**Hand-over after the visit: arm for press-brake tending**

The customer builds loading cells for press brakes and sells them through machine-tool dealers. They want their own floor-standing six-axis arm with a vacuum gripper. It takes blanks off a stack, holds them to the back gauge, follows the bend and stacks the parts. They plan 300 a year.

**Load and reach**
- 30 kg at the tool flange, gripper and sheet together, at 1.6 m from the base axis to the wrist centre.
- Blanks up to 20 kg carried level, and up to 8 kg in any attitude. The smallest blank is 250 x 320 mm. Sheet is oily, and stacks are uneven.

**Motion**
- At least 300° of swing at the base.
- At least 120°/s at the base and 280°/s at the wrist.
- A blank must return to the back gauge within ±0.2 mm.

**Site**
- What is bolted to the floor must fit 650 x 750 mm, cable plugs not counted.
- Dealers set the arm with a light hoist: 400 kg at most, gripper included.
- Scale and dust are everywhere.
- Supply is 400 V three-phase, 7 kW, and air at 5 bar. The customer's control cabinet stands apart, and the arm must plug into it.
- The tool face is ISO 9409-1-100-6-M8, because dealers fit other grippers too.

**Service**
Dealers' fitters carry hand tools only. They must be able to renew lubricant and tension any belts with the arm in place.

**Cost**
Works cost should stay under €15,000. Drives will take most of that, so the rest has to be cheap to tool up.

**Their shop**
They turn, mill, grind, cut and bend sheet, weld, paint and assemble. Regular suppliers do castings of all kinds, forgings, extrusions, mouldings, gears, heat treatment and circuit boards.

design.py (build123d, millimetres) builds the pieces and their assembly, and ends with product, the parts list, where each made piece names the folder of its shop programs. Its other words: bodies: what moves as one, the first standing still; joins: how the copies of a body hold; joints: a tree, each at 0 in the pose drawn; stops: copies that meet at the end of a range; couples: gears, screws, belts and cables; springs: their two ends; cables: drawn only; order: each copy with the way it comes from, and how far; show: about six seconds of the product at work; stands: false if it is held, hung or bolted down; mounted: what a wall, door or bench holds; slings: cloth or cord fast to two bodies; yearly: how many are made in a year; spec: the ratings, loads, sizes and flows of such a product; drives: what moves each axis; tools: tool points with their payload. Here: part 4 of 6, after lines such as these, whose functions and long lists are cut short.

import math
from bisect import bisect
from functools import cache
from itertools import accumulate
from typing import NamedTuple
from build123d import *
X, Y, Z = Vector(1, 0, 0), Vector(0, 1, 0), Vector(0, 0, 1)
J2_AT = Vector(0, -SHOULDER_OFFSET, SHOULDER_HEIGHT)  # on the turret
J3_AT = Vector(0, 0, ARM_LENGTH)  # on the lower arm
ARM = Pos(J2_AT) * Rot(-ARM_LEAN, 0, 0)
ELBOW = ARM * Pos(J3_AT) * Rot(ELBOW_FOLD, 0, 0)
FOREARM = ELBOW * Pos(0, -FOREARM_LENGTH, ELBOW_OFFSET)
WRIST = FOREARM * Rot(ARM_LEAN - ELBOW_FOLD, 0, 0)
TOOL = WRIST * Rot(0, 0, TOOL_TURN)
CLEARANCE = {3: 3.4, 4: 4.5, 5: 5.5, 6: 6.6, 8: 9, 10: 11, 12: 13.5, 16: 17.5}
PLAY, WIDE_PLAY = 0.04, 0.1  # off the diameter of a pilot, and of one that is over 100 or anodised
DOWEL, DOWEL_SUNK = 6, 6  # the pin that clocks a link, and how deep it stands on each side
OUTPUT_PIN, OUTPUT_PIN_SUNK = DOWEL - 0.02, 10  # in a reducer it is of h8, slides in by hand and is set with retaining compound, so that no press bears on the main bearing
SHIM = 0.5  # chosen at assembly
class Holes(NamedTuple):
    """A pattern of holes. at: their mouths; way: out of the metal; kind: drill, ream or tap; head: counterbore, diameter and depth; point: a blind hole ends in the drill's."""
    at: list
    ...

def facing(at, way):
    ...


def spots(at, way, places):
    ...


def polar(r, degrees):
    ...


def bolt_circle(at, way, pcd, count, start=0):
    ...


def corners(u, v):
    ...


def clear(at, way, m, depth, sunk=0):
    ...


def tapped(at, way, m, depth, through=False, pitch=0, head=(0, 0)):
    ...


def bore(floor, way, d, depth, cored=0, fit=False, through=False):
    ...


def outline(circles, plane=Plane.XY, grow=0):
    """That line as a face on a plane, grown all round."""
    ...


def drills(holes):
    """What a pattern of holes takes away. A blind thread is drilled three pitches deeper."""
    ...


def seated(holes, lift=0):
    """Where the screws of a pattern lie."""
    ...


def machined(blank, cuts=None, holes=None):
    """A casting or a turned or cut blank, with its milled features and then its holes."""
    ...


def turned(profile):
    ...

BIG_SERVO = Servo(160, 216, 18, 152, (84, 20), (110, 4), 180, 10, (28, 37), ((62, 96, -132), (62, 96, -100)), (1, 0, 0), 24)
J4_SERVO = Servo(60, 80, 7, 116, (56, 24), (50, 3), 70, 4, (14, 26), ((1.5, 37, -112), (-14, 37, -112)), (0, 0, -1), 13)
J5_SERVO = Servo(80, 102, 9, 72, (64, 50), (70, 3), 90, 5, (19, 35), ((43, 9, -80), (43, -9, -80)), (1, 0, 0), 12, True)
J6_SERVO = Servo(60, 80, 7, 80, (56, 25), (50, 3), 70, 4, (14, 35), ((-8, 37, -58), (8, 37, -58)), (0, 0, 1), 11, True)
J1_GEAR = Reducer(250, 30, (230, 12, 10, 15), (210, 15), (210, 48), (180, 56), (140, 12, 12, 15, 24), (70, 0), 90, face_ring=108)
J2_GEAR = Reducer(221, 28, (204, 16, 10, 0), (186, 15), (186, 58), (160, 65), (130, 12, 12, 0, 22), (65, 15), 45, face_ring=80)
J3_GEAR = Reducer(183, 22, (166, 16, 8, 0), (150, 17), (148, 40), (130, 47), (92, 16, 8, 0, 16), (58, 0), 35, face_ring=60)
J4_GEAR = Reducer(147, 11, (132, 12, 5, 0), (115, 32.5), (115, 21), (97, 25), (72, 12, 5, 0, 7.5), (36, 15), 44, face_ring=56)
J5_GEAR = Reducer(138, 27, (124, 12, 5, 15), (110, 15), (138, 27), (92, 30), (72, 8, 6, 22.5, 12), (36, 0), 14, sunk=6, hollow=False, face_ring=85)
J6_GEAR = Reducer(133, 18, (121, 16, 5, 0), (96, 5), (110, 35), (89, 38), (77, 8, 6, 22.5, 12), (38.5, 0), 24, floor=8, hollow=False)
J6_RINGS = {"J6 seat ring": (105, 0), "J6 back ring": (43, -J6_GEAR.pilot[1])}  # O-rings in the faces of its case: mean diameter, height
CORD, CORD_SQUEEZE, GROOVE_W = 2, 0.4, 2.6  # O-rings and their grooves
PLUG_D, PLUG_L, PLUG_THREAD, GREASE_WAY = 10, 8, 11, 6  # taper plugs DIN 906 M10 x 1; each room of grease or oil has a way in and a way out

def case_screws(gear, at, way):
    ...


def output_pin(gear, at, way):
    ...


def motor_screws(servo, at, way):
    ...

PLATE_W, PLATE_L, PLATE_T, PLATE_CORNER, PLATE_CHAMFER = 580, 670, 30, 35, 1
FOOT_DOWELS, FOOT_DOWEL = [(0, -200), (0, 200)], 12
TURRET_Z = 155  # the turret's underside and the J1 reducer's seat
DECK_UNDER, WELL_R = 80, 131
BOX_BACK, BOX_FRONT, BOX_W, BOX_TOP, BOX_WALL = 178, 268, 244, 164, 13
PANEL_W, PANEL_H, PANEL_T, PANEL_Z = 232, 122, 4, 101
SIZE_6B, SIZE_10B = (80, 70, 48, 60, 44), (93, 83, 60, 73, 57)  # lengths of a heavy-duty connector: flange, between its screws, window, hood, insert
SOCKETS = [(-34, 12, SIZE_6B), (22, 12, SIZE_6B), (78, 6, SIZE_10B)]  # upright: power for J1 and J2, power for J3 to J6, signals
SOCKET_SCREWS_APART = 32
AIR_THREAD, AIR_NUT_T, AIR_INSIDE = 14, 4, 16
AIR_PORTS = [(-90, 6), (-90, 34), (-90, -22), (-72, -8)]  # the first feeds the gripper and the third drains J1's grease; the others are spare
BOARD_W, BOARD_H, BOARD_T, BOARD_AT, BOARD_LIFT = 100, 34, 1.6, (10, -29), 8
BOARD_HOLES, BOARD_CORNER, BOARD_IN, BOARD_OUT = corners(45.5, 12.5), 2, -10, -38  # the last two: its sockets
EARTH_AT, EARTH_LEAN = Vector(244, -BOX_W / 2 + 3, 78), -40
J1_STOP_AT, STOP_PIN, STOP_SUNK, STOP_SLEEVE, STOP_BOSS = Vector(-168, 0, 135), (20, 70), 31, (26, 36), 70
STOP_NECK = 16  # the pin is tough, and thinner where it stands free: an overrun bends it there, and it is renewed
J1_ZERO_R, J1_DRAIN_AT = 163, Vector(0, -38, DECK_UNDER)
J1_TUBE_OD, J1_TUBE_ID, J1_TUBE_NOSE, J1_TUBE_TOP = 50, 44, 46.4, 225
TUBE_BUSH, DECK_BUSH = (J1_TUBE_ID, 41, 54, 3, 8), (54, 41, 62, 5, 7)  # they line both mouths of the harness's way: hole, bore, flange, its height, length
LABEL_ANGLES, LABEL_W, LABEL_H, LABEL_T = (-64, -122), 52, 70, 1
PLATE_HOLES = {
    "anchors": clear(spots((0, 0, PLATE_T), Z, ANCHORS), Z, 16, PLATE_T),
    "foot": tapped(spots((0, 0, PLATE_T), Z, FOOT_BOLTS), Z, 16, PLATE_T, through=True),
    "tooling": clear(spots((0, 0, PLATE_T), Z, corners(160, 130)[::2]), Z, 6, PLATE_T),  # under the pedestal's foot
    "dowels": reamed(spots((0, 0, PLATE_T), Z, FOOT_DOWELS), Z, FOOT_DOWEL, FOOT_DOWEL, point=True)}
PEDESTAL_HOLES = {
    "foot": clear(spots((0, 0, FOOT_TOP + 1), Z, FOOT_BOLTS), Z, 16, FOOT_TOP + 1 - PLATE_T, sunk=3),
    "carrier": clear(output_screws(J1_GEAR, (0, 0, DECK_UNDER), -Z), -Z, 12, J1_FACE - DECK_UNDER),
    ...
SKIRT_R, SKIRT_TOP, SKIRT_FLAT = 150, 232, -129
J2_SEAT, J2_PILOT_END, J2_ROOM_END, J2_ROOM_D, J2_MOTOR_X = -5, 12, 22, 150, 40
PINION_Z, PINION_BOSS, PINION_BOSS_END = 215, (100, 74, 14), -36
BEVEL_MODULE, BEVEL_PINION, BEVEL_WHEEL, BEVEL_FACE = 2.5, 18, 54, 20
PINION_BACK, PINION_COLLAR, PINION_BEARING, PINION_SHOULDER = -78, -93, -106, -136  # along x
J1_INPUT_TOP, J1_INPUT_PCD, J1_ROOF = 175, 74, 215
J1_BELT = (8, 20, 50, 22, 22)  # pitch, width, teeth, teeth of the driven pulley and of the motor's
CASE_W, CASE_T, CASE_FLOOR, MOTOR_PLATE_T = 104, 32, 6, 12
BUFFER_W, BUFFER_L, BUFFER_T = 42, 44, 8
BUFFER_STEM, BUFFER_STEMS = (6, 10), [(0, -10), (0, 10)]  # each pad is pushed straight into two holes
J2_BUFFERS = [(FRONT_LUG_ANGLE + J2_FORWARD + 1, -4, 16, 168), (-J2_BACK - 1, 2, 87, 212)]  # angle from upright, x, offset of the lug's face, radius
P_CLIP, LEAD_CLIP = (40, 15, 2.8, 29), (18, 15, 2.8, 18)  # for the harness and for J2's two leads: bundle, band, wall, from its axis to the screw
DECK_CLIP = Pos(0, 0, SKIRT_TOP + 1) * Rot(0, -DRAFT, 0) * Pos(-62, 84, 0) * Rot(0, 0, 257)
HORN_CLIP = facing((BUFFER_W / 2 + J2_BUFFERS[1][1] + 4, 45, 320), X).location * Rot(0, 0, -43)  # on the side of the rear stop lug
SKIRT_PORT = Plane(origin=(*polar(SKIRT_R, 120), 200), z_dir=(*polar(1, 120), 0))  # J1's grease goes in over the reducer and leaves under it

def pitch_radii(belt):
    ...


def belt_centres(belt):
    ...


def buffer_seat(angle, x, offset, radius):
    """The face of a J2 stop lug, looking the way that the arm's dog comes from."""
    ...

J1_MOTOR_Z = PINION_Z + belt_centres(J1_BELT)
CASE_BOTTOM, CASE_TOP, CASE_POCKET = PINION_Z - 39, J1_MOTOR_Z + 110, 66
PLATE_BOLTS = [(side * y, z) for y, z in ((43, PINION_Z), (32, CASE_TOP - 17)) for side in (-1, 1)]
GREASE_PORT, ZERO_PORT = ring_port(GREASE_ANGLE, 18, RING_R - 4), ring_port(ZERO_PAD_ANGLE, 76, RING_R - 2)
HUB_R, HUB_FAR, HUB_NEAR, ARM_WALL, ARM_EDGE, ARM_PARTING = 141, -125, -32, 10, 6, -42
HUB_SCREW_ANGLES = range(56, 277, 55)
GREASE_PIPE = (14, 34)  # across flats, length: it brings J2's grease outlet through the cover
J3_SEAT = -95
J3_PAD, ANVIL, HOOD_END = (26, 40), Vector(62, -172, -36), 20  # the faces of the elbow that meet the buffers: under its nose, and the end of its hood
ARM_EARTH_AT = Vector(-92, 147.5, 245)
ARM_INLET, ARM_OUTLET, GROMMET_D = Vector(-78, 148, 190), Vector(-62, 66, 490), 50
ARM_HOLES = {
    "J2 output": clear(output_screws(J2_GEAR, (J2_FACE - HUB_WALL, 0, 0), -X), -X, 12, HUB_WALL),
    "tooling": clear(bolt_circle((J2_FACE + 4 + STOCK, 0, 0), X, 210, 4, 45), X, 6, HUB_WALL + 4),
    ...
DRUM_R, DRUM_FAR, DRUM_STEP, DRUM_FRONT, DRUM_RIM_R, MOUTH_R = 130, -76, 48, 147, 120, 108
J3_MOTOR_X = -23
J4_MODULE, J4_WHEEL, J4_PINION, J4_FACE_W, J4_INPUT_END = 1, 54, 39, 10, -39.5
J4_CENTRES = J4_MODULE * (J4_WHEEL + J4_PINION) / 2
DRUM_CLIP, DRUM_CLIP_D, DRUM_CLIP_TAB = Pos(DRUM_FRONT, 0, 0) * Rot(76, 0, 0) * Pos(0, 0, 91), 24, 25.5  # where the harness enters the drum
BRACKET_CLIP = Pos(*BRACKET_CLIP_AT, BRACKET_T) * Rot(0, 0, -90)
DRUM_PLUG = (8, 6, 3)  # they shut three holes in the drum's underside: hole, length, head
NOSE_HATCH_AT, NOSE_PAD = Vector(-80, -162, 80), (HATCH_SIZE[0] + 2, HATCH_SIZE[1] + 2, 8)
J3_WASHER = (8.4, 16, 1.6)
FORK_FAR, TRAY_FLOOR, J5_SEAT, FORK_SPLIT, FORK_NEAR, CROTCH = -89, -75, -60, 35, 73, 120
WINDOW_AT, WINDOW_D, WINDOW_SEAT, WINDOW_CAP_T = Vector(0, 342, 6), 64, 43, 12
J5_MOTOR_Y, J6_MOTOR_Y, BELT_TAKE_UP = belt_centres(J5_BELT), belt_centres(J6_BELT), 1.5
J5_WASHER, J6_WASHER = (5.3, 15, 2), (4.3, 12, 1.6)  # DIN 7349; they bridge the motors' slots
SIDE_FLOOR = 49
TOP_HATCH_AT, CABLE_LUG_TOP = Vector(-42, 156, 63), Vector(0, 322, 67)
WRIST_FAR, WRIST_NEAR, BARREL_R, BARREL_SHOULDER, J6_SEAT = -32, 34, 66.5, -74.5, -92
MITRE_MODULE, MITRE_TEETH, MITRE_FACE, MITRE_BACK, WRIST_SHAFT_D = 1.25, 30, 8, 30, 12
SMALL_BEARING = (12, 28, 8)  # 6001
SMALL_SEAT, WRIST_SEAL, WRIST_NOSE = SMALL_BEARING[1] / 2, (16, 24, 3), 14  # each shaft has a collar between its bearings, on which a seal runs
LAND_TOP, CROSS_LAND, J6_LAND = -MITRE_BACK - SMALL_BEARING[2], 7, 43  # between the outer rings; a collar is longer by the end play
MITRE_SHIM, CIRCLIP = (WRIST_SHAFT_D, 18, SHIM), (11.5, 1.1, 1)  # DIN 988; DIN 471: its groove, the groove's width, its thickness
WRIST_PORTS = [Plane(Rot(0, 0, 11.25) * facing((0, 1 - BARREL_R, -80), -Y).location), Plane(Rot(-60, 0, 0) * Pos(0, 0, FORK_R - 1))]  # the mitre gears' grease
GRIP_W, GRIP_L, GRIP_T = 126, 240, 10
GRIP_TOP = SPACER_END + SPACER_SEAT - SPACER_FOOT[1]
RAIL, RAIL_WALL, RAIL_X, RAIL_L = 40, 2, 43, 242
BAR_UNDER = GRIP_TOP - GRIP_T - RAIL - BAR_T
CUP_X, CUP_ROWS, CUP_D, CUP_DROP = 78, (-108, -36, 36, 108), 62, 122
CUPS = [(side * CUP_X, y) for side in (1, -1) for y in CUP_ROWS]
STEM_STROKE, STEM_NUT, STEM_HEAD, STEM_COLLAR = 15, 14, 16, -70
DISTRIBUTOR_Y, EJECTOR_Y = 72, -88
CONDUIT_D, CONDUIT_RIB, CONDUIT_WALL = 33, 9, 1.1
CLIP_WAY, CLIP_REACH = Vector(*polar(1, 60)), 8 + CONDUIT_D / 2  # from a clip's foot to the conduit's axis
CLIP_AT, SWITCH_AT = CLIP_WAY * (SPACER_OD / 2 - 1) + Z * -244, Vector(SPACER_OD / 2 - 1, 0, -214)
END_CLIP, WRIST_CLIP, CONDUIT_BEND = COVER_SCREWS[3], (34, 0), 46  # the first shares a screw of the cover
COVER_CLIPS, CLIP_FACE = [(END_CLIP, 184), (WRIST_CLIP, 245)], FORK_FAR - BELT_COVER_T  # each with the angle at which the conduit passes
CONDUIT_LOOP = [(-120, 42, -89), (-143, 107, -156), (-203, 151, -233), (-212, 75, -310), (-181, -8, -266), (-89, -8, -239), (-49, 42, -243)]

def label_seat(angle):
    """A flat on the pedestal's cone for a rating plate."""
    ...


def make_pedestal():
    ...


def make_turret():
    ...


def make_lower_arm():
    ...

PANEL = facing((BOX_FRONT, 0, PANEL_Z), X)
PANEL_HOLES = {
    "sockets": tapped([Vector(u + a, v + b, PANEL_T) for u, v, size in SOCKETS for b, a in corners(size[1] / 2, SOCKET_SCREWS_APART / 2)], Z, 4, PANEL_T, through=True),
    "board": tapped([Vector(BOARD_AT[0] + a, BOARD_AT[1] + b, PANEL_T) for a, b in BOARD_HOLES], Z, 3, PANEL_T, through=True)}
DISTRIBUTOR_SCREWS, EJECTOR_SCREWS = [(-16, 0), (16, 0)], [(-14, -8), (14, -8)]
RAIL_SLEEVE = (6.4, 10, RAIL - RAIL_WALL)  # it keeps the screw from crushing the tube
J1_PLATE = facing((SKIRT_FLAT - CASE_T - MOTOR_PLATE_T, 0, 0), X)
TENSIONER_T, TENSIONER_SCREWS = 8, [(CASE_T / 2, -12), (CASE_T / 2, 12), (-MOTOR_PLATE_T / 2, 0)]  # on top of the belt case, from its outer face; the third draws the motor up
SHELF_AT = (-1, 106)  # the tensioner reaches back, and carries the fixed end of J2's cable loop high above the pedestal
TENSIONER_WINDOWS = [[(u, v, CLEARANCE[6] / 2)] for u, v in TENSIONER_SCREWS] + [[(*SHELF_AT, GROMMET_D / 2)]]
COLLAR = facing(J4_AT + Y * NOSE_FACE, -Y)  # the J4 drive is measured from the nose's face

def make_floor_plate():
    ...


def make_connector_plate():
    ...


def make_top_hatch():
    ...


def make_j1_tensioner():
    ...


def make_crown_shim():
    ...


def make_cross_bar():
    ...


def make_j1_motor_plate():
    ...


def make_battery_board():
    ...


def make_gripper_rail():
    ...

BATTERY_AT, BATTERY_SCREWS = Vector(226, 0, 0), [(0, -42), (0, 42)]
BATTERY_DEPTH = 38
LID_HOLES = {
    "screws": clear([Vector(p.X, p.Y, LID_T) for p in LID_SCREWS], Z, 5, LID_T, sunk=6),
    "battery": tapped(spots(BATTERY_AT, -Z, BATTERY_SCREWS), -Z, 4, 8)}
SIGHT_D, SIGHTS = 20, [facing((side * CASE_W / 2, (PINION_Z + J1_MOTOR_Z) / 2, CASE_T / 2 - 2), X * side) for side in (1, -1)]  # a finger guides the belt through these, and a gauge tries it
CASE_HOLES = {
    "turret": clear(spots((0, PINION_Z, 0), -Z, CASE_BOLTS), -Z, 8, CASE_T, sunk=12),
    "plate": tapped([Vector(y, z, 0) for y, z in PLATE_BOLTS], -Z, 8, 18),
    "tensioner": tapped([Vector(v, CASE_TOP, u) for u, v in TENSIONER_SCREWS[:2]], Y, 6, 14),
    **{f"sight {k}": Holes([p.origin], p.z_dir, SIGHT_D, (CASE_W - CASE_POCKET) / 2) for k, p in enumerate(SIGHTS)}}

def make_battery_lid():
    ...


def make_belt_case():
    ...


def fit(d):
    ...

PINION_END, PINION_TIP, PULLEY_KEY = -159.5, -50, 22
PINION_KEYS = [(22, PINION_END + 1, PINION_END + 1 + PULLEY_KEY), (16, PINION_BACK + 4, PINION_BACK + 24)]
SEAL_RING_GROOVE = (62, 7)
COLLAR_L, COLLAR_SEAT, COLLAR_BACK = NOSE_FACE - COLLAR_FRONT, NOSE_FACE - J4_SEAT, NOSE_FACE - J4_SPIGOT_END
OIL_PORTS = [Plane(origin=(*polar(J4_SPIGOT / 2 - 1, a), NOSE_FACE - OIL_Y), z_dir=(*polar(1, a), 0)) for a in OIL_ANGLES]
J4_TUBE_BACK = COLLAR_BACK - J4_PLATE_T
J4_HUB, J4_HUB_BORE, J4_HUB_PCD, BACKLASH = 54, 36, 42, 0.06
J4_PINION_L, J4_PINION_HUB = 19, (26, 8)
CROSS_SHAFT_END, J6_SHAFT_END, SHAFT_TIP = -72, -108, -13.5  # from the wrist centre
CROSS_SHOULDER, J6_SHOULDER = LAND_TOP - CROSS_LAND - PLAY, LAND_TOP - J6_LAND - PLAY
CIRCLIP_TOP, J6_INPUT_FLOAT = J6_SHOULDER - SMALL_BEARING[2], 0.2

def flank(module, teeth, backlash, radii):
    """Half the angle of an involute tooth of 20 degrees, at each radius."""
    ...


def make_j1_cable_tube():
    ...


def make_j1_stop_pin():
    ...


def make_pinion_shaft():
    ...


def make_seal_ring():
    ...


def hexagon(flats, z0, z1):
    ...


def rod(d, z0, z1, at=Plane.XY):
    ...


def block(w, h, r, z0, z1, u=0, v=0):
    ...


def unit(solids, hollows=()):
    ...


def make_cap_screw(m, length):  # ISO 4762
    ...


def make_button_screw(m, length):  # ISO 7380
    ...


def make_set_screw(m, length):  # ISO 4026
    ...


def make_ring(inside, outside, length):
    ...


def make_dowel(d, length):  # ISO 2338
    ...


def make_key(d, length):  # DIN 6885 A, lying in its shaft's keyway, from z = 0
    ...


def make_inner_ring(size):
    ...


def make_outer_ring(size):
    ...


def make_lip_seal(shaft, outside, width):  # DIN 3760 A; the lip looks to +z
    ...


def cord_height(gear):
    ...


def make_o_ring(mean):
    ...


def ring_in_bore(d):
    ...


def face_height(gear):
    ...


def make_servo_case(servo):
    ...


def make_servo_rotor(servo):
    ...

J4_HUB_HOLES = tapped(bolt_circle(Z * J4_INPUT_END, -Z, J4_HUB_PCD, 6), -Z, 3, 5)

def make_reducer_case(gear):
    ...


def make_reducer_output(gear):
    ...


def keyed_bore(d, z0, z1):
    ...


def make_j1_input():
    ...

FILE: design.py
J2_DRAW_BOLT = clear([Z * (J2_MOTOR_X - J2_SEAT + J2_GEAR.output[1] - 8)], Z, 8, 66, sunk=12)
J3_DRAW_BOLT = clear([Z * (J3_MOTOR_X - J3_SEAT + J3_GEAR.pilot[1] - 2)], Z, 8, 46, sunk=10)


def make_input_gear(gear, servo, bolt):
    """It is drawn onto the end of the motor's shaft; z = 0 is the motor's flange."""
    mouth, end, r = servo.pilot[1] + 2, bolt.at[0].Z, gear.shaft / 2
    return unit([turned([(0, mouth), (r, mouth), (r, end - 3), (r - 1.5, end), (0, end)])], [*keyed_bore(servo.shaft[0], mouth, servo.shaft[1]), drills(bolt)])


def make_j4_input():
    inner, step, end = J4_HUB_BORE / 2, -J4_GEAR.pilot[1] - 0.2, J4_GEAR.output[1] - 1
    shaft = turned([(inner, J4_INPUT_END), (J4_HUB / 2, J4_INPUT_END), (J4_HUB / 2, step), (J4_GEAR.shaft / 2, step), (J4_GEAR.shaft / 2, end), (inner, end)])
    return machined(shaft, holes={"threads": J4_HUB_HOLES})


def make_j5_input():
    end = -J5_SERVO.shaft[1]
    return unit([rod(J5_GEAR.shaft, end, J5_GEAR.floor + 13), Pos(0, 0, end + 2) * make_key(J5_GEAR.shaft, 14)])


def make_j6_input():
    """It floats on its key, between the shaft's circlip and the reducer's output."""
    mouth = J6_SEAT - CIRCLIP_TOP + CIRCLIP[1] + J6_INPUT_FLOAT
    return unit([rod(J6_GEAR.shaft, mouth, J6_GEAR.floor + 13)], keyed_bore(WRIST_SHAFT_D, mouth, J6_SEAT - J6_SHAFT_END + J6_INPUT_FLOAT))


def belt_tooth(pitch):
    """HTD: the land under the pitch line, the back over it, the tooth's height, and half its root and tip."""
    return {5: (0.57, 1.17, 2.06, 1.5, 0.9), 8: (0.69, 1.55, 3.38, 2.5, 1.5)}[pitch]


def belt_run(belt):
    """The length of a belt's straight runs, and their angle to the line of centres."""
    (first, second), centres = pitch_radii(belt), belt_centres(belt)
    lean = math.asin((first - second) / centres)
    return centres * math.cos(lean), lean


def make_belt(belt):
    """Round the driven pulley at the origin and the motor's along +x; a tooth lies where it leaves the first."""
    pitch, width, teeth = belt[:3]
    land, back, high, root, tip = belt_tooth(pitch)
    (first, second), centres, (run, lean) = pitch_radii(belt), belt_centres(belt), belt_run(belt)
    half = run + second * (math.pi - 2 * lean)

    def point(s, h):
        s %= pitch * teeth
        x, r, start, s = (centres, second, lean - math.pi / 2, s - run) if s < half else (0, first, math.pi / 2 - lean, s - half - run)
        turn, short = start + max(s, 0) / r, min(s, 0)
        return x + (r + h) * math.cos(turn) - short * math.sin(turn), (r + h) * math.sin(turn) + short * math.cos(turn), -width / 2

    inside = [point(k * pitch + u, h) for k in range(teeth) for u, h in ((-root, 0.1 - land), (-tip, 0.2 - land - high), (tip, 0.2 - land - high), (root, 0.1 - land))]
    with BuildPart() as piece:
        extrude(Face(outline([(0, 0, first + back), (centres, 0, second + back)], Plane.XY.offset(-width / 2)).outer_wire(), [Wire.make_polygon(inside)]), amount=width, dir=Z)
    return piece.part


def set_screw_hole(m, outside, shaft, z):
    return tapped([Vector(0, outside / 2, z)], Y, m, outside / 2 - shaft / 2 + 1, through=True)


def pulley_hole(belt, k, shaft):
    return set_screw_hole(4 if belt[0] == 5 else 6, 2 * pitch_radii(belt)[k], shaft, 0)


def make_pulley(belt, k, shaft, first_groove, flanges=(), hub=0, set_screwed=True):
    """The driven pulley (0) or the motor's (1) about its belt's middle, keyed, with a set screw between the teeth unless an end screw holds it. flanges: the sides that have one."""
    pitch, width, teeth = *belt[:2], belt[3 + k]
    land, _, high, root, tip = belt_tooth(pitch)
    r, half = pitch_radii(belt)[k], width / 2 + (1.5 if pitch == 5 else 2)
    rim = [polar(h, first_groove + 360 * n / teeth + math.degrees(u / r)) for n in range(teeth) for u, h in ((-root - 0.2, r - land), (-tip - 0.3, r - land - high), (tip + 0.3, r - land - high), (root + 0.2, r - land))]
    with BuildPart() as pulley:
        with BuildSketch():
            Polygon(*rim, align=None)
        extrude(amount=half, both=True)
        for side in flanges:
            add(rod(2 * r + 3.5, -0.5, 0.5, Plane.XY.offset(side * (half - 0.5))))
        if hub:
            add(rod(shaft + 5, half, half + hub))
        add(keyed_bore(shaft, -half, half + hub), mode=Mode.SUBTRACT)
        if set_screwed:
            add(drills(pulley_hole(belt, k, shaft)), mode=Mode.SUBTRACT)
    return pulley.part


BEVEL_BACKLASH = 0.07  # of a lapped pair; it is set with a shim behind each gear, and on J1 is 0.04 mm at full reach


def bevel_blank(module, teeth, mate, face, back, hub, front_bore):
    """A straight bevel gear of 90 degrees: its apex at the origin, its back at z = -back, a tooth on +x."""
    cone = math.atan2(teeth, mate)
    reach = module * teeth / 2 / math.sin(cone)
    edge = lambda h, f=1: (f * (reach * math.sin(cone) + h * math.cos(cone)), f * (h * math.sin(cone) - reach * math.cos(cone)))  # on the back cone, h over the pitch line
    toe, virtual, heights = 1 - face / reach, teeth / math.cos(cone), [module * h for h in (-1.25, -0.5, 0.2, 0.95)]
    half = flank(module, virtual, BEVEL_BACKLASH / 2, [module * virtual / 2 + h for h in heights])
    ray = lambda h, turn: Vector(edge(h)[0] * math.cos(turn), edge(h)[0] * math.sin(turn), edge(h)[1]) / -edge(h)[1]
    side = [(h, t / math.cos(cone)) for h, t in zip(heights, half)]
    rays = [ray(h, math.tau * k / teeth + t) for k in range(teeth) for h, t in [(h, -t) for h, t in side] + side[::-1]]
    web, heel = edge(-1.6 * module, toe), edge(-1.8 * module)
    with BuildPart() as gear:
        add(Solid.make_loft([Wire.make_polygon([p * depth for p in rays]) for depth in (-0.9 * edge(1.2 * module, toe)[1], back + 1)], ruled=True))
        add(turned([(0, -back), (hub / 2, -back), (hub / 2, heel[1] - 0.01 if hub / 2 < heel[0] - 1 else heel[1] - 1), heel, edge(1.2 * module), edge(1.2 * module, toe), web, (0, web[1])]), mode=Mode.INTERSECT)
        add(front_bore, mode=Mode.SUBTRACT)
    return gear.part


CROWN_BACK = PINION_Z - J1_INPUT_TOP
CROWN_WEB = 12
BEVEL_SET_SCREW = set_screw_hole(6, 34, 16, PINION_BACK + 4)
MITRE_SET_SCREW = set_screw_hole(4, 26, WRIST_SHAFT_D, 4 - MITRE_BACK)

def make_crown_gear():
    gear = bevel_blank(BEVEL_MODULE, BEVEL_WHEEL, BEVEL_PINION, BEVEL_FACE, CROWN_BACK + 3, 120, [rod(56, -CROWN_BACK, 0)])
    cuts = {"pilot": bore(Z * (SHIM - CROWN_BACK), -Z, J1_GEAR.shaft, 3 + SHIM), "web": bore(Z * (CROWN_WEB - CROWN_BACK), Z, 88, 20)}
    return machined(gear, cuts, {"screws": clear(bolt_circle(Z * (CROWN_WEB - CROWN_BACK), Z, J1_INPUT_PCD, 6), Z, 6, CROWN_WEB)})


def make_bevel_pinion():
    return machined(bevel_blank(BEVEL_MODULE, BEVEL_PINION, BEVEL_WHEEL, BEVEL_FACE, -PINION_BACK - SHIM, 34, keyed_bore(16, PINION_BACK, 0)), holes={"threads": BEVEL_SET_SCREW})


def make_mitre_gear():  # the pair runs in a sealed room of fluid grease; each gear's shim is chosen from the measured height of its bearing over the housing's seat
    return machined(bevel_blank(MITRE_MODULE, MITRE_TEETH, MITRE_TEETH, MITRE_FACE, MITRE_BACK - SHIM, 26, keyed_bore(WRIST_SHAFT_D, -MITRE_BACK, 0)), holes={"threads": MITRE_SET_SCREW})


def make_buffer(w, h):  # its stems are drawn over their ribs
    return unit([block(w, h, 3, 0, BUFFER_T), *(rod(BUFFER_STEM[0] + 0.4, -BUFFER_STEM[1], 0, Plane((u, v, 0))) for u, v in BUFFER_STEMS)])


def make_screw_plug():  # DIN 906, without its taper
    return unit([rod(PLUG_D, -PLUG_L, 0)], [hexagon(5, -4, 0)])


def make_grease_pipe():  # M10 x 1, male and female
    flats, length = GREASE_PIPE
    return unit([hexagon(flats, 0, length), rod(PLUG_D, -PLUG_L, 0)], [rod(GREASE_WAY, -PLUG_L, length), rod(PLUG_D, length - PLUG_THREAD, length)])


def make_rating_plate(w, h):
    return unit([block(w, h, 3, 0, LABEL_T)])


def make_blanking_plug(d, length, head):
    return unit([rod(d, -length, 0), rod(d + 4, 0, head)])


def make_edge_bush(hole, inside, flange, high, length):
    with BuildPart() as bush:
        add(turned([(inside / 2, -high), (flange / 2, -high), (flange / 2, 0), (hole / 2, 0), (hole / 2, length), (inside / 2, length)]))
        fillet(bush.faces().sort_by(Axis.Z)[0].inner_wires()[0].edges(), (flange - inside) / 2 - 0.5)  # the bell mouth
    return bush.part


def make_cable_entry(hole, bundle, wall):
    """A slit rubber sleeve, with a band that draws it onto the harness."""
    h, b = hole / 2, bundle / 2
    return turned([(b, -wall), (h, -wall), (h, 0), (b + 3, 0), (b + 3, 5), (b + 4, 5), (b + 4, 10), (b + 3, 10), (b + 3, 12), (b, 12)])


def make_p_clip(d, band, wall, reach):
    middle = facing(Z * (d / 2 + wall), Y)
    return unit([rod(d + 2 * wall, -band / 2, band / 2, middle), block(reach + 7.5, band, 1, 0, 2, -(reach + 7.5) / 2)], [rod(d, -band, band, middle), rod(6.4, 0, 2, Plane((-reach, 0, 0)))])


def make_harness_clamp():
    return unit([rod(DRUM_CLIP_D + 6, -10, 2), block(10, DRUM_CLIP_TAB + 5, 2, 0, 2, 0, (DRUM_CLIP_TAB + 5) / 2)], [rod(DRUM_CLIP_D, -10, 2), rod(CLEARANCE[4], 0, 2, Plane((0, DRUM_CLIP_TAB, 0)))])


def make_hose_grommet():  # stretched over the conduit's ribs
    return make_ring(CONDUIT_D - 2, WINDOW_D, WINDOW_CAP_T)


def make_socket_housing(size):  # with its insert and locking lever
    flange, apart, _, hood, insert = size
    screws = corners(apart / 2, SOCKET_SCREWS_APART / 2)
    lever = [block(hood / 2 + 4, 3, 1, 14, 34, hood / 4 + 2, side * 23.5) for side in (-1, 1)] + [block(3, 50, 1, 31, 40, hood / 2 + 2.5)]
    return unit([block(flange, 43, 4, 0, 4), block(hood, 44.5, 5, 4, 26), block(insert, 27, 2, -PANEL_T - 10, 0), block(insert, 27, 2, 26, 36), *lever],
                [drills(clear(spots(Z * 4, Z, screws), Z, 4, 4, 0)), drills(Holes(spots(Z * 41, Z, screws), Z, 10, 37))])


def make_plug_hood(size):
    with BuildPart() as hood:
        add(block(size[3], 43, 4, 26, 80))
        chamfer(hood.faces().sort_by(Axis.Z)[-1].edges(), 2)
        add(block(size[4] + 0.2, 27.2, 2, 26, 36.2), mode=Mode.SUBTRACT)
        add(rod(25, 70, 80), mode=Mode.SUBTRACT)
    return hood.part


def make_gland():  # M25, for a cable of 13 to 18
    return unit([rod(25, -8, 0), hexagon(29, 0, 5), rod(24, 5, 9), hexagon(27, 9, 18), turned([(0, 18), (13, 18), (11, 23), (0, 23)])], [rod(18, -8, 23)])


def make_air_fitting():  # M14 x 1, for an 8 mm tube at each end
    end = -PANEL_T - AIR_INSIDE
    return unit([hexagon(17, 0, 5), rod(13.5, 5, 14), rod(AIR_THREAD, end, 0)], [rod(6, end, 14), rod(8, end, end + 15), rod(8, -1, 14)])


def make_air_nut():
    return unit([hexagon(17, 0, AIR_NUT_T)], [rod(AIR_THREAD, 0, AIR_NUT_T)])


def make_standoff():  # M3, male and female
    return unit([hexagon(5.5, 0, BOARD_LIFT), rod(3, -PANEL_T, 0)], [rod(3, 1, BOARD_LIFT)])


def make_ring_terminal():  # M5
    return unit([rod(10, 0, 1), block(12, 5, 1, 0, 1, 9), rod(5.5, 12, 24, facing(Z * 3, X))], [rod(5.3, 0, 1)])


def make_battery():
    return unit([block(38, 96, 6, 0, 3), block(38, 70, 8, 3, BATTERY_DEPTH)], [drills(clear(spots(Z * 3, Z, BATTERY_SCREWS), Z, 4, 3))])


def make_stem_body():  # M16 x 1
    return unit([hexagon(22, -STEM_NUT, 0), rod(16, 0, STEM_HEAD), rod(13.6, STEM_COLLAR + STEM_STROKE, -STEM_NUT)], [rod(10.1, STEM_COLLAR, STEM_HEAD)])


def make_stem_nut():
    return unit([hexagon(22, 0, 8)], [rod(16, 0, 8)])


def make_stem_rod():  # G1/8 at the top, G1/4 at the foot
    return unit([hexagon(13, STEM_HEAD, STEM_TOP), rod(10, STEM_COLLAR, STEM_HEAD), hexagon(19, STEM_COLLAR - 12, STEM_COLLAR)], [rod(5, STEM_COLLAR - 12, STEM_TOP), rod(9.73, STEM_TOP - 8, STEM_TOP), rod(13.16, STEM_COLLAR - 12, STEM_COLLAR - 2)])


def make_cup_fitting():  # its barb stands behind the cup's neck
    top = STEM_COLLAR - 12
    barb = [(0, top - 24), (7, top - 24), (11, top - 19.5), (11, top - 18.6), (8, top - 18.6)]
    return unit([rod(13.16, top, top + 8), turned([*barb, (8, top - 11), (14, top - 11), (14, top - 5), (10.5, top), (0, top)])], [rod(5, top - 24, top + 8)])


def make_suction_cup():
    top, lip = STEM_COLLAR - 23, CUP_D / 2
    return turned([(lip - 1, -CUP_DROP), (lip, 1.2 - CUP_DROP), (23, top - 23), (15.5, top - 19), (16, top - 17), (20.5, top - 13), (20.5, top - 10), (17, top - 5), (16, top), (7.7, top), (7.7, top - 7),
                   (14, top - 8), (17.5, top - 11.5), (12.5, top - 17), (12.5, top - 20), (22, top - 25.5)])


STEM_TOP, ELBOW_OUTLET = STEM_HEAD + 14, (11, 26)


def make_tube_elbow(screwed, tube):
    reach, high = ELBOW_OUTLET
    outlet = facing(Z * high, Y)
    return unit([rod(screwed, -6, 0), hexagon(13, 0, 6), rod(10, 6, high), rod(tube + 6, -7, reach, outlet)], [rod(tube - 2, -6, high), rod(tube, -3, reach, outlet)])


def make_tube_plug():
    inside = RAIL - 2 * RAIL_WALL + 2 * PLAY
    return unit([block(RAIL, RAIL, 1, 0, 2), block(inside, inside, 2, -6, 0)], [block(inside - 5, inside - 5, 2, -6, 0)])


def make_distributor():
    ports = [rod(10, -36, 36, facing((0, v, 7), X)) for v in (-5.5, 5.5)]
    return unit([block(52, 24, 2, 0, 14), *ports, rod(11, 0, 20, facing(Z * 7, Y))], [drills(clear(spots(Z * 14, Z, DISTRIBUTOR_SCREWS), Z, 4, 14, 4.5))])


def make_ejector():  # body, valve block, supply port, and the coils of the suction and the blow-off valve
    coils = [block(10, 20, 1, 36, 48, side * 5.5, 22) for side in (-1, 1)]
    return unit([block(40, 30, 2, 0, 32, 0, -8), block(22, 26, 2, 12, 36, 0, 20), rod(14, 30, 52, Plane((0, 4, 0))), *coils], [drills(clear(spots(Z * 32, Z, EJECTOR_SCREWS), Z, 4, 32, 8))])


def make_vacuum_switch():
    return unit([block(14, 30, 2, 0, 12)], [drills(clear([Z * 12], Z, 4, 12, 6))])


def make_conduit_clip():
    middle = facing(Z * CLIP_REACH, X)
    return unit([block(14, 20, 2, 0, 10), rod(CONDUIT_D + 6, -7, 7, middle)], [rod(CONDUIT_D, -8, 8, middle), block(20, 27, 1, CLIP_REACH, 50), drills(clear([Z * 12], Z, 4, 12, 8))])


CONDUIT_CLIPS = [*(FOREARM * Plane((CLIP_FACE, *p), (0, *polar(1, angle)), -X).location for p, angle in COVER_CLIPS), TOOL * Plane(CLIP_AT, CLIP_WAY.cross(Z), CLIP_WAY).location]


@cache
def conduit_runs():
    """Straight in the grommet and in each clip, and curved between them."""
    ends = [[FOREARM * Pos(WINDOW_AT - X * x) for x in (WINDOW_SEAT, CLIP_REACH - CLIP_FACE - CONDUIT_BEND)], *([p * Pos(x, 0, CLIP_REACH) for x in (-7, 12)] for p in CONDUIT_CLIPS)]
    held, loop = [Edge.make_line(a.position, b.position) for a, b in ends], [(TOOL * Pos(p)).position for p in CONDUIT_LOOP]
    reach = 4 * math.tan(math.pi / 8) / math.sqrt(2)  # of the tangents, so that a quarter turn is round
    free = [Edge.make_spline([a @ 1, *points, b @ 0], [a % 1 * reach, b % 0 * reach], scale=False) for a, b, points in zip(held, held[1:], ([], [], loop))]
    return [edge for pair in zip(held, free) for edge in pair] + held[-1:]


def make_conduit():
    line, out = Wire(conduit_runs()), CONDUIT_D / 2
    ribs = round(line.length / CONDUIT_RIB)
    marks = [((k + f) / ribs, r) for k in range(ribs) for f, r in ((0, out - 3), (0.3, out), (0.7, out))] + [(1, out - 3)]
    across_line, planes = Z, []
    for t, _ in marks:
        way = line.tangent_at(t)
        across_line = (across_line - way * across_line.dot(way)).normalized()
        planes.append(Plane(line.position_at(t), across_line, way))
    outside, inside = (Solid.make_loft([Wire.make_circle(r - wall, p) for (_, r), p in zip(marks, planes)], ruled=True) for wall in (0, CONDUIT_WALL))
    return unit([outside], [inside])


# ---------------------------------------------------------------- where the drives lie
def at(point, way, turn=0):
    return facing(point, way).location * Rot(0, 0, turn)


def gear_screws(gear):
    return seated(clear(case_screws(gear, Z * gear.flange, Z), Z, gear.screws[2], gear.flange, gear.sunk))


def flange_screws(servo, reach=0):
    """A motor's screws: through its flange from behind, or through a wall of that thickness into it."""
    return [at(p + Z * reach, Z) if servo.tapped_flange else at(p - Z * servo.flange, -Z) for p in motor_screws(servo, (0, 0, 0), Z)]


def set_screw(shaft, length, z=0):
    return at(Vector(0, shaft / 2 + length, z), Y)


def cover_screws(windows, thickness):
    return [Pos(w[0][0], w[0][1], thickness) for w in windows]


def groove_angle(belt, k):
    """Where a belt's tooth lies on the driven pulley (0) or the motor's (1)."""
    run, lean = belt_run(belt)
    return math.degrees(lean + k * (-run % belt[0]) / pitch_radii(belt)[1]) - 90


J1_UNIT = at(Z * TURRET_Z, -Z)
J2_UNIT = at(J2_AT + X * J2_SEAT, -X)
J3_UNIT = ARM * at(J3_AT + X * J3_SEAT, X)
J4_DRIVE = ELBOW * COLLAR.location
J4_UNIT = J4_DRIVE * Pos(0, 0, COLLAR_SEAT)
J5_UNIT = FOREARM * at(X * J5_SEAT, X)
J6_UNIT = WRIST * at(Z * J6_SEAT, -Z)
PINION = at(Z * PINION_Z, X)
BELT_CASE = at(X * (SKIRT_FLAT - CASE_T), X)
J1_BELT_X, J5_BELT_X, J6_BELT_X = PINION_SHOULDER - 12, J5_SEAT - J5_SERVO.shaft[1] + 9, -CROSS_SHAFT_END - 9
J1_MOTOR = at((J1_PLATE.origin.X, 0, J1_MOTOR_Z), X, -90)
J2_MOTOR = at(J2_AT + X * J2_MOTOR_X, -X)
J3_MOTOR = ELBOW * at(X * J3_MOTOR_X, -X)
J4_MOTOR = J4_DRIVE * Pos(0, J4_CENTRES, J4_TUBE_BACK) * Rot(0, 0, 90)
J5_MOTOR = FOREARM * at((J5_SEAT, J5_MOTOR_Y, 0), -X)
J6_MOTOR = FOREARM * at((FORK_SPLIT, J6_MOTOR_Y, 0), X)
J4_PINION_AT = J4_MOTOR * Pos(0, 0, J4_SERVO.shaft[1] - J4_PINION_L - 1)
J4_WHEEL_AT = J4_UNIT * Rot(0, 0, 30) * Pos(0, 0, J4_INPUT_END)
J1_MOTOR_PULLEY = J1_MOTOR * Pos(0, 0, J1_BELT_X - J1_PLATE.origin.X)
J5_MOTOR_PULLEY = J5_MOTOR * Pos(0, 0, J5_SEAT - J5_BELT_X)
J5_PULLEY = J5_UNIT * Pos(0, 0, J5_BELT_X - J5_SEAT)
J6_MOTOR_PULLEY = J6_MOTOR * Pos(0, 0, J6_BELT_X - FORK_SPLIT)
CROSS = WRIST * at((0, 0, 0), -X)
J6_PULLEY = CROSS * Pos(0, 0, -J6_BELT_X)
CAP = WRIST * at(X * WRIST_NEAR, X)
STEMS = [TOOL * Pos(x, y, BAR_UNDER) for x, y in CUPS]
STEM_TURNS = [0 if (y < 0) == (abs(y) > DISTRIBUTOR_Y) else 180 for _, y in CUPS]  # each elbow looks toward its distributor
GRIP = TOOL * Pos(0, 0, GRIP_TOP - GRIP_T)
DISTRIBUTORS = [TOOL * Pos(0, side * DISTRIBUTOR_Y, GRIP_TOP) * Rot(0, 0, 90 - 90 * side) for side in (-1, 1)]
EJECTOR = GRIP * Pos(0, EJECTOR_Y, 0) * Rot(0, 180, 0)
SOCKET_PLACES = [PANEL.location * Pos(u, v, PANEL_T) * Rot(0, 0, 90) for u, v, _ in SOCKETS]
BOARD = PANEL.location * Pos(*BOARD_AT, -BOARD_LIFT) * Rot(0, 180, 0)
BATTERY = at(BATTERY_AT + Z * BOX_TOP, -Z)
SIDE_COVER, BELT_COVER = FOREARM * at(X * FORK_NEAR, X), FOREARM * at(X * FORK_FAR, -X)
HUB_COVER = ARM * at(X * (HUB_FAR + 5), -X)
TOP_COVER = FOREARM * Pos(TOP_HATCH_AT)
NOSE_COVER = ELBOW * at(NOSE_HATCH_AT, -X)
TENSIONER = Pos(SKIRT_FLAT - CASE_T, 0, CASE_TOP)
SHELF = TENSIONER * Pos(*SHELF_AT, TENSIONER_T)
BRACKET = ELBOW * at(X * DRUM_FRONT, X)
HARNESS_CLIPS = [DECK_CLIP, BRACKET * BRACKET_CLIP]
PLATE_BOLT_PLACES = [at((J1_PLATE.origin.X, y, z), -X) for y, z in PLATE_BOLTS]
EARTHS = [at(EARTH_AT, -Y, EARTH_LEAN), ARM * at(ARM_EARTH_AT, Y)]
DRAIN = at(J1_DRAIN_AT, -Z, -90)
J1_BEARINGS = [(25, 52, 15), (25, 62, 17)]  # 6205, 6305
SMALL_BEARINGS = [frame * Pos(0, 0, z) for frame, shoulder in ((CROSS, CROSS_SHOULDER), (WRIST, J6_SHOULDER)) for z in (LAND_TOP, shoulder - SMALL_BEARING[2])]
J5_MOTOR_SEATS, J6_MOTOR_SEATS = [J5_MOTOR * p for p in flange_screws(J5_SERVO, J5_SEAT - TRAY_FLOOR)], [J6_MOTOR * p for p in flange_screws(J6_SERVO, SIDE_FLOOR - FORK_SPLIT)]
WINDOW = FOREARM * at(WINDOW_AT + X * (WINDOW_SEAT + WINDOW_CAP_T), X)
J2_OUTLET = ARM * seated(ARM_HOLES["J2 plug"])[0]
GREASE_PLUGS = [GREASE_PORT.location, SKIRT_PORT.location, J2_OUTLET * Pos(0, 0, GREASE_PIPE[1]), *(ARM * p for p in seated(ARM_HOLES["J3 plugs"])), *(J4_DRIVE * p.location for p in OIL_PORTS),
                *(WRIST * p.location for p in WRIST_PORTS)]
J2_OUTPUT, J3_OUTPUT, J5_OUTPUT, J6_OUTPUT = ARM * at(X * J2_SEAT, -X), ELBOW * at(X * J3_SEAT, X), WRIST * at(X * J5_SEAT, X), TOOL * at(Z * J6_SEAT, -Z)
OUTPUTS = [(J1_UNIT, J1_GEAR), (J2_OUTPUT, J2_GEAR), (J3_OUTPUT, J3_GEAR), (J4_UNIT, J4_GEAR), (J5_OUTPUT, J5_GEAR), (J6_OUTPUT, J6_GEAR)]
OUTPUT_DOWELS = [frame * Pos(output_pin(gear, Z * (gear.output[1] - OUTPUT_PIN_SUNK), Z)) for frame, gear in OUTPUTS]
CAP_SCREWS = {  # count, thread, length; class 12.9, and like the set screws they go in with thread lock
    "Foot screw": (4, 16, 55), "Socket screw": (12, 4, 8), "Board screw": (4, 3, 6), "Lid screw": (2, 5, 16),
    "Harness clip screw": (3, 6, 12), "J1 carrier screw": (12, 12, 40), "J1 case screw": (12, 10, 45), "Crown gear screw": (6, 6, 20), "Belt case screw": (4, 8, 35),
    "End screw with thread lock": (1, 6, 16), "J1 plate screw": (4, 8, 25), "J1 motor screw": (4, 10, 30), "J2 case screw": (16, 10, 40), "J2 motor screw": (4, 10, 30),
    "J2 output screw": (12, 12, 40), "J3 case screw": (16, 8, 35), "J3 output screw": (16, 8, 25), "J3 motor screw": (4, 8, 25), "Collar screw": (8, 6, 50),
    "J4 case screw": (12, 5, 20), "J4 gear screw": (6, 3, 16), "J4 plate screw": (8, 4, 16), "J4 motor screw": (4, 4, 14), "J4 output screw": (12, 5, 20),
    "Forearm screw": (12, 6, 30), "J5 case screw": (12, 5, 30), "J5 motor screw": (4, 5, 25), "Side arm screw": (6, 5, 40), "J6 motor screw": (4, 4, 25),
    "J5 output screw": (8, 6, 16), "Wrist cap screw": (6, 4, 12), "J6 housing screw": (4, 4, 10), "J6 case screw": (16, 5, 25), "J6 output screw": (8, 6, 18),
    "Tool screw": (11, 8, 25), "Spacer top screw": (6, 6, 16), "Spacer foot screw": (6, 6, 16), "Gripper screw": (6, 6, 20), "Rail screw": (8, 6, 55),
    "Distributor screw": (4, 4, 16), "Ejector screw": (2, 4, 30), "Switch screw": (1, 4, 12), "J2 draw bolt": (1, 8, 65), "J3 draw bolt": (1, 8, 50),
    "Tensioner screw": (2, 6, 20), "Belt draw screw": (1, 6, 30), "Bracket screw": (2, 4, 10)}
BUTTON_SCREWS = {  # count, thread, length
    "Panel screw": (6, 5, 10), "Battery screw": (2, 4, 10), "Earth screw": (2, 5, 6), "Hub cover screw": (len(HUB_SCREW_ANGLES), 4, 8), "Arm cover screw": (6, 4, 8), "Nose hatch screw": (4, 4, 10),
    "Zero plate screw": (2, 4, 10), "Side cover screw": (6, 4, 8), "Belt cover screw": (5, 4, 16), "Top hatch screw": (4, 4, 10), "Cover clip screw": (2, 4, 20), "Clip screw": (1, 4, 12),
    "Harness clamp screw": (1, 4, 8)}

if __name__ == "__main__":
    screw = {name: make(m, length) for make, table in ((make_cap_screw, CAP_SCREWS), (make_button_screw, BUTTON_SCREWS)) for name, (_, m, length) in table.items()}
    anchor = make_cap_screw(16, PLATE_T + 3)
    washer, key_4, small_set, large_set = make_ring(17, 30, 3), make_key(WRIST_SHAFT_D, 12), make_set_screw(4, 6), make_set_screw(6, 8)
    socket, hood, gland, air, standoff, label = make_socket_housing(SIZE_6B), make_plug_hood(SIZE_6B), make_gland(), make_air_fitting(), make_standoff(), make_rating_plate(LABEL_W, LABEL_H)
    pad, small_pad, plug, mitre = make_buffer(BUFFER_W, BUFFER_L), make_buffer(*J3_PAD), make_screw_plug(), make_mitre_gear()
    washer_5, washer_4, mitre_shim, wrist_seal = make_ring(*J5_WASHER), make_ring(*J6_WASHER), make_ring(*MITRE_SHIM), make_lip_seal(*WRIST_SEAL)
    j6_rings = {name: Pos(0, 0, z + CORD / 2 - CORD_SQUEEZE) * make_o_ring(mean) for name, (mean, z) in J6_RINGS.items()}
    small_inner, small_outer, dowel_4, dowel_6 = make_inner_ring(SMALL_BEARING), make_outer_ring(SMALL_BEARING), make_dowel(4, 14), make_dowel(DOWEL, 2 * DOWEL_SUNK)
    output_dowel = make_dowel(OUTPUT_PIN, OUTPUT_PIN_SUNK + DOWEL_SUNK)
    rail, bar, tube_plug, distributor, entry = make_gripper_rail(), make_cross_bar(), make_tube_plug(), make_distributor(), make_cable_entry(GROMMET_D, P_CLIP[0], 8)
    air_nut, hub_washer, rail_sleeve, washer_8, foot_dowel = make_air_nut(), make_ring(13, 24, 2.5), make_ring(*RAIL_SLEEVE), make_ring(*J3_WASHER), make_dowel(FOOT_DOWEL, 2 * FOOT_DOWEL)
    p_clip, drum_plug = make_p_clip(*P_CLIP), make_blanking_plug(*DRUM_PLUG)
    hatch, terminal, sight_plug, clip = make_top_hatch(), make_ring_terminal(), make_blanking_plug(SIGHT_D, 6, 2), make_conduit_clip()
    stem, stem_nut, stem_rod, spring = make_stem_body(), make_stem_nut(), make_stem_rod(), make_ring(14.4, 18, -STEM_COLLAR - STEM_NUT)
    fitting, cup, tube_elbow = make_cup_fitting(), make_suction_cup(), make_tube_elbow(9.73, 6)
    assembly = Compound(children=[
        Pos() * make_floor_plate(),  # Floor plate-1
        *[p * washer for p in seated(PLATE_HOLES["anchors"]) + seated(PEDESTAL_HOLES["foot"])],  # Washer
        *[p * anchor for p in seated(PLATE_HOLES["anchors"], 3)],  # Anchor bolt
        *[Pos(x, y, PLATE_T - FOOT_DOWEL) * foot_dowel for x, y in FOOT_DOWELS],  # Foot dowel
        Pos() * make_pedestal(),  # Pedestal-1
        *[p * screw["Foot screw"] for p in seated(PEDESTAL_HOLES["foot"], 3)],  # Foot screw
        *[label_seat(a).location * label for a in LABEL_ANGLES],  # Rating plate
        PANEL.location * make_connector_plate(),  # Connector plate-1
        *[p * screw["Panel screw"] for p in seated(PEDESTAL_HOLES["panel"], PANEL_T)],  # Panel screw
        *[p * socket for p in SOCKET_PLACES[:2]],  # Socket housing
        SOCKET_PLACES[2] * make_socket_housing(SIZE_10B),  # Signal socket housing-1
        *[PANEL.location * p * screw["Socket screw"] for p in seated(PANEL_HOLES["sockets"], 4)],  # Socket screw
        *[p * hood for p in SOCKET_PLACES[:2]],  # Plug hood
        SOCKET_PLACES[2] * make_plug_hood(SIZE_10B),  # Signal plug hood-1
        *[p * Pos(0, 0, 80) * gland for p in SOCKET_PLACES],  # Hood gland
        *[PANEL.location * Pos(u, v, PANEL_T) * air for u, v in AIR_PORTS],  # Air fitting
        *[PANEL.location * Pos(u, v, -AIR_NUT_T) * air_nut for u, v in AIR_PORTS],  # Air nut
        PANEL.location * Pos(*AIR_PORTS[2], PANEL_T + 14) * make_blanking_plug(8, 14, 6),  # Drain stopper-1
        DRAIN * make_tube_elbow(PLUG_D, 8),  # Drain elbow-1
        *[BOARD * Pos(u, v, -BOARD_LIFT) * standoff for u, v in BOARD_HOLES],  # Standoff
        BOARD * make_battery_board(),  # Battery board-1
        *[BOARD * Pos(u, v, BOARD_T) * screw["Board screw"] for u, v in BOARD_HOLES],  # Board screw
        Pos(0, 0, BOX_TOP) * make_battery_lid(),  # Battery lid-1
        *[Pos(0, 0, BOX_TOP) * p * screw["Lid screw"] for p in seated(LID_HOLES["screws"])],  # Lid screw
        BATTERY * make_battery(),  # Encoder battery-1
        *[BATTERY * Pos(u, v, 3) * screw["Battery screw"] for u, v in BATTERY_SCREWS],  # Battery screw
        *[p * terminal for p in EARTHS],  # Earth terminal
        *[p * Pos(0, 0, 1) * screw["Earth screw"] for p in EARTHS],  # Earth screw
        Pos(J1_STOP_AT - Z * STOP_SUNK) * make_j1_stop_pin(),  # J1 stop pin-1
        Pos(J1_STOP_AT) * make_ring(STOP_NECK - 0.3, *STOP_SLEEVE),  # J1 stop buffer-1
        Pos() * make_j1_cable_tube(),  # J1 cable tube-1
        Pos(0, 0, DECK_UNDER - 4) * make_edge_bush(*TUBE_BUSH),  # J1 tube bush-1
        J1_UNIT * make_reducer_output(J1_GEAR),  # J1 reducer carrier-1
        J1_UNIT * Pos(0, 0, face_height(J1_GEAR)) * make_o_ring(J1_GEAR.face_ring),  # J1 face ring-1
        *[p * screw["J1 carrier screw"] for p in seated(PEDESTAL_HOLES["carrier"])],  # J1 carrier screw
        *[p * output_dowel for p in OUTPUT_DOWELS],  # Output dowel

        Pos() * make_turret(),  # Turret-1
        J1_UNIT * make_reducer_case(J1_GEAR),  # J1 reducer case-1
        J1_UNIT * Pos(0, 0, cord_height(J1_GEAR)) * ring_in_bore(J1_GEAR.pilot[0]),  # J1 O-ring-1
        *[J1_UNIT * p * screw["J1 case screw"] for p in gear_screws(J1_GEAR)],  # J1 case screw
        J1_UNIT * make_j1_input(),  # J1 reducer input-1
        Pos(0, 0, J1_INPUT_TOP) * make_crown_shim(),  # Crown shim-1
        Pos(0, 0, PINION_Z) * make_crown_gear(),  # J1 crown gear-1

        *[Pos(p) * screw["Crown gear screw"] for p in bolt_circle(Z * (J1_INPUT_TOP + CROWN_WEB), Z, J1_INPUT_PCD, 6)],  # Crown gear screw
        at(Z * (J1_ROOF + 8), -Z) * make_lip_seal(J1_TUBE_OD, 72, 8),  # J1 tube seal-1
        at(Z * (SKIRT_TOP + 1), -Z) * make_edge_bush(*DECK_BUSH),  # J1 deck bush-1
        PINION * make_pinion_shaft(),  # J1 pinion shaft-1
        PINION * Pos(0, 0, PINION_BACK) * make_ring(16, 22, SHIM),  # Pinion shim-1
        PINION * make_bevel_pinion(),  # J1 bevel pinion-1
        PINION * Pos(0, 0, PINION_KEYS[1][1]) * make_key(16, 20),  # Pinion key-1
        PINION * Pos(0, 0, PINION_KEYS[0][1]) * make_key(22, PULLEY_KEY),  # J1 pulley key-1
        PINION * set_screw(2 * fit(16), 8, BEVEL_SET_SCREW.at[0].Z) * large_set,  # Set screw M6-1
        PINION * Pos(0, 0, PINION_COLLAR) * make_inner_ring(J1_BEARINGS[0]),  # Pinion bearing inner ring-1
        PINION * Pos(0, 0, PINION_COLLAR) * make_outer_ring(J1_BEARINGS[0]),  # Pinion bearing outer ring-1
        PINION * Pos(0, 0, PINION_BEARING - 17) * make_inner_ring(J1_BEARINGS[1]),  # Pulley bearing inner ring-1
        PINION * Pos(0, 0, PINION_BEARING - 17) * make_outer_ring(J1_BEARINGS[1]),  # Pulley bearing outer ring-1
        PINION * Pos(0, 0, SKIRT_FLAT - 4) * make_seal_ring(),  # J1 seal ring-1
        PINION * Pos(0, 0, SKIRT_FLAT - 4 + SEAL_RING_GROOVE[1]) * ring_in_bore(SEAL_RING_GROOVE[0]),  # Seal ring O-ring-1
        PINION * Pos(0, 0, SKIRT_FLAT - 4) * make_lip_seal(25, 47, 7),  # J1 pinion seal-1
        BELT_CASE * make_belt_case(),  # J1 belt case-1
        *[BELT_CASE * p * screw["Belt case screw"] for p in seated(CASE_HOLES["turret"])],  # Belt case screw
        PINION * Pos(0, 0, J1_BELT_X) * make_pulley(J1_BELT, 0, 22, 0, flanges=[1], set_screwed=False),  # J1 pulley-1
        PINION * Pos(0, 0, PINION_END - 3) * make_ring(6.6, 28, 2.5),  # End washer-1
        PINION * at(Z * (PINION_END - 3), -Z) * screw["End screw with thread lock"],  # End screw with thread lock-1
        PINION * Pos(0, 0, J1_BELT_X) * Rot(0, 0, 90) * make_belt(J1_BELT),  # J1 belt-1
        J1_PLATE.location * make_j1_motor_plate(),  # J1 motor plate-1
        *[p * washer_8 for p in PLATE_BOLT_PLACES],  # J1 plate washer
        *[p * Pos(0, 0, J3_WASHER[2]) * screw["J1 plate screw"] for p in PLATE_BOLT_PLACES],  # J1 plate screw
        TENSIONER * make_j1_tensioner(),  # J1 tensioner-1
        *[TENSIONER * p * screw["Tensioner screw"] for p in cover_screws(TENSIONER_WINDOWS[:2], TENSIONER_T)],  # Tensioner screw
        TENSIONER * Pos(*TENSIONER_SCREWS[2], TENSIONER_T) * screw["Belt draw screw"],  # Belt draw screw-1
        *[BELT_CASE * p.location * sight_plug for p in SIGHTS],  # Sight plug
        J1_MOTOR * make_servo_case(BIG_SERVO),  # J1 motor-1
        J1_MOTOR * make_servo_rotor(BIG_SERVO),  # J1 motor rotor-1
        J1_MOTOR_PULLEY * make_pulley(J1_BELT, 1, BIG_SERVO.shaft[0], 90, flanges=[-1]),  # J1 motor pulley-1
        J1_MOTOR_PULLEY * set_screw(BIG_SERVO.shaft[0], 8) * large_set,  # Set screw M6-2
        *[J1_MOTOR * p * screw["J1 motor screw"] for p in flange_screws(BIG_SERVO)],  # J1 motor screw
        *[buffer_seat(*b).location * pad for b in J2_BUFFERS],  # J2 buffer
        *[p * plug for p in GREASE_PLUGS],  # Grease plug
        *[p * p_clip for p in HARNESS_CLIPS],  # Harness clip
        HORN_CLIP * make_p_clip(*LEAD_CLIP),  # J2 lead clip-1
        *[p * Pos(-size[3], 0, 2) * screw["Harness clip screw"] for p, size in zip([*HARNESS_CLIPS, HORN_CLIP], (P_CLIP, P_CLIP, LEAD_CLIP))],  # Harness clip screw
        J2_UNIT * make_reducer_case(J2_GEAR),  # J2 reducer case-1
        J2_UNIT * Pos(0, 0, cord_height(J2_GEAR)) * ring_in_bore(J2_GEAR.pilot[0]),  # J2 O-ring-1
        *[J2_UNIT * p * screw["J2 case screw"] for p in gear_screws(J2_GEAR)],  # J2 case screw
        J2_MOTOR * make_input_gear(J2_GEAR, BIG_SERVO, J2_DRAW_BOLT),  # J2 reducer input gear-1
        J2_MOTOR * seated(J2_DRAW_BOLT)[0] * screw["J2 draw bolt"],  # J2 draw bolt-1
        at(J2_AT + X * (J2_MOTOR_X - 6), -X) * make_lip_seal(J2_GEAR.shaft, 62, 8),  # J2 input seal-1
        J2_MOTOR * make_servo_case(BIG_SERVO),  # J2 motor-1
        J2_MOTOR * make_servo_rotor(BIG_SERVO),  # J2 motor rotor-1
        *[J2_MOTOR * p * screw["J2 motor screw"] for p in flange_screws(BIG_SERVO)],  # J2 motor screw

        ARM * make_lower_arm(),  # Lower arm-1
        J2_OUTPUT * make_reducer_output(J2_GEAR),  # J2 reducer output-1
        J2_OUTPUT * Pos(0, 0, face_height(J2_GEAR)) * make_o_ring(J2_GEAR.face_ring),  # J2 face ring-1
        *[ARM * p * hub_washer for p in seated(ARM_HOLES["J2 output"])],  # Hub washer
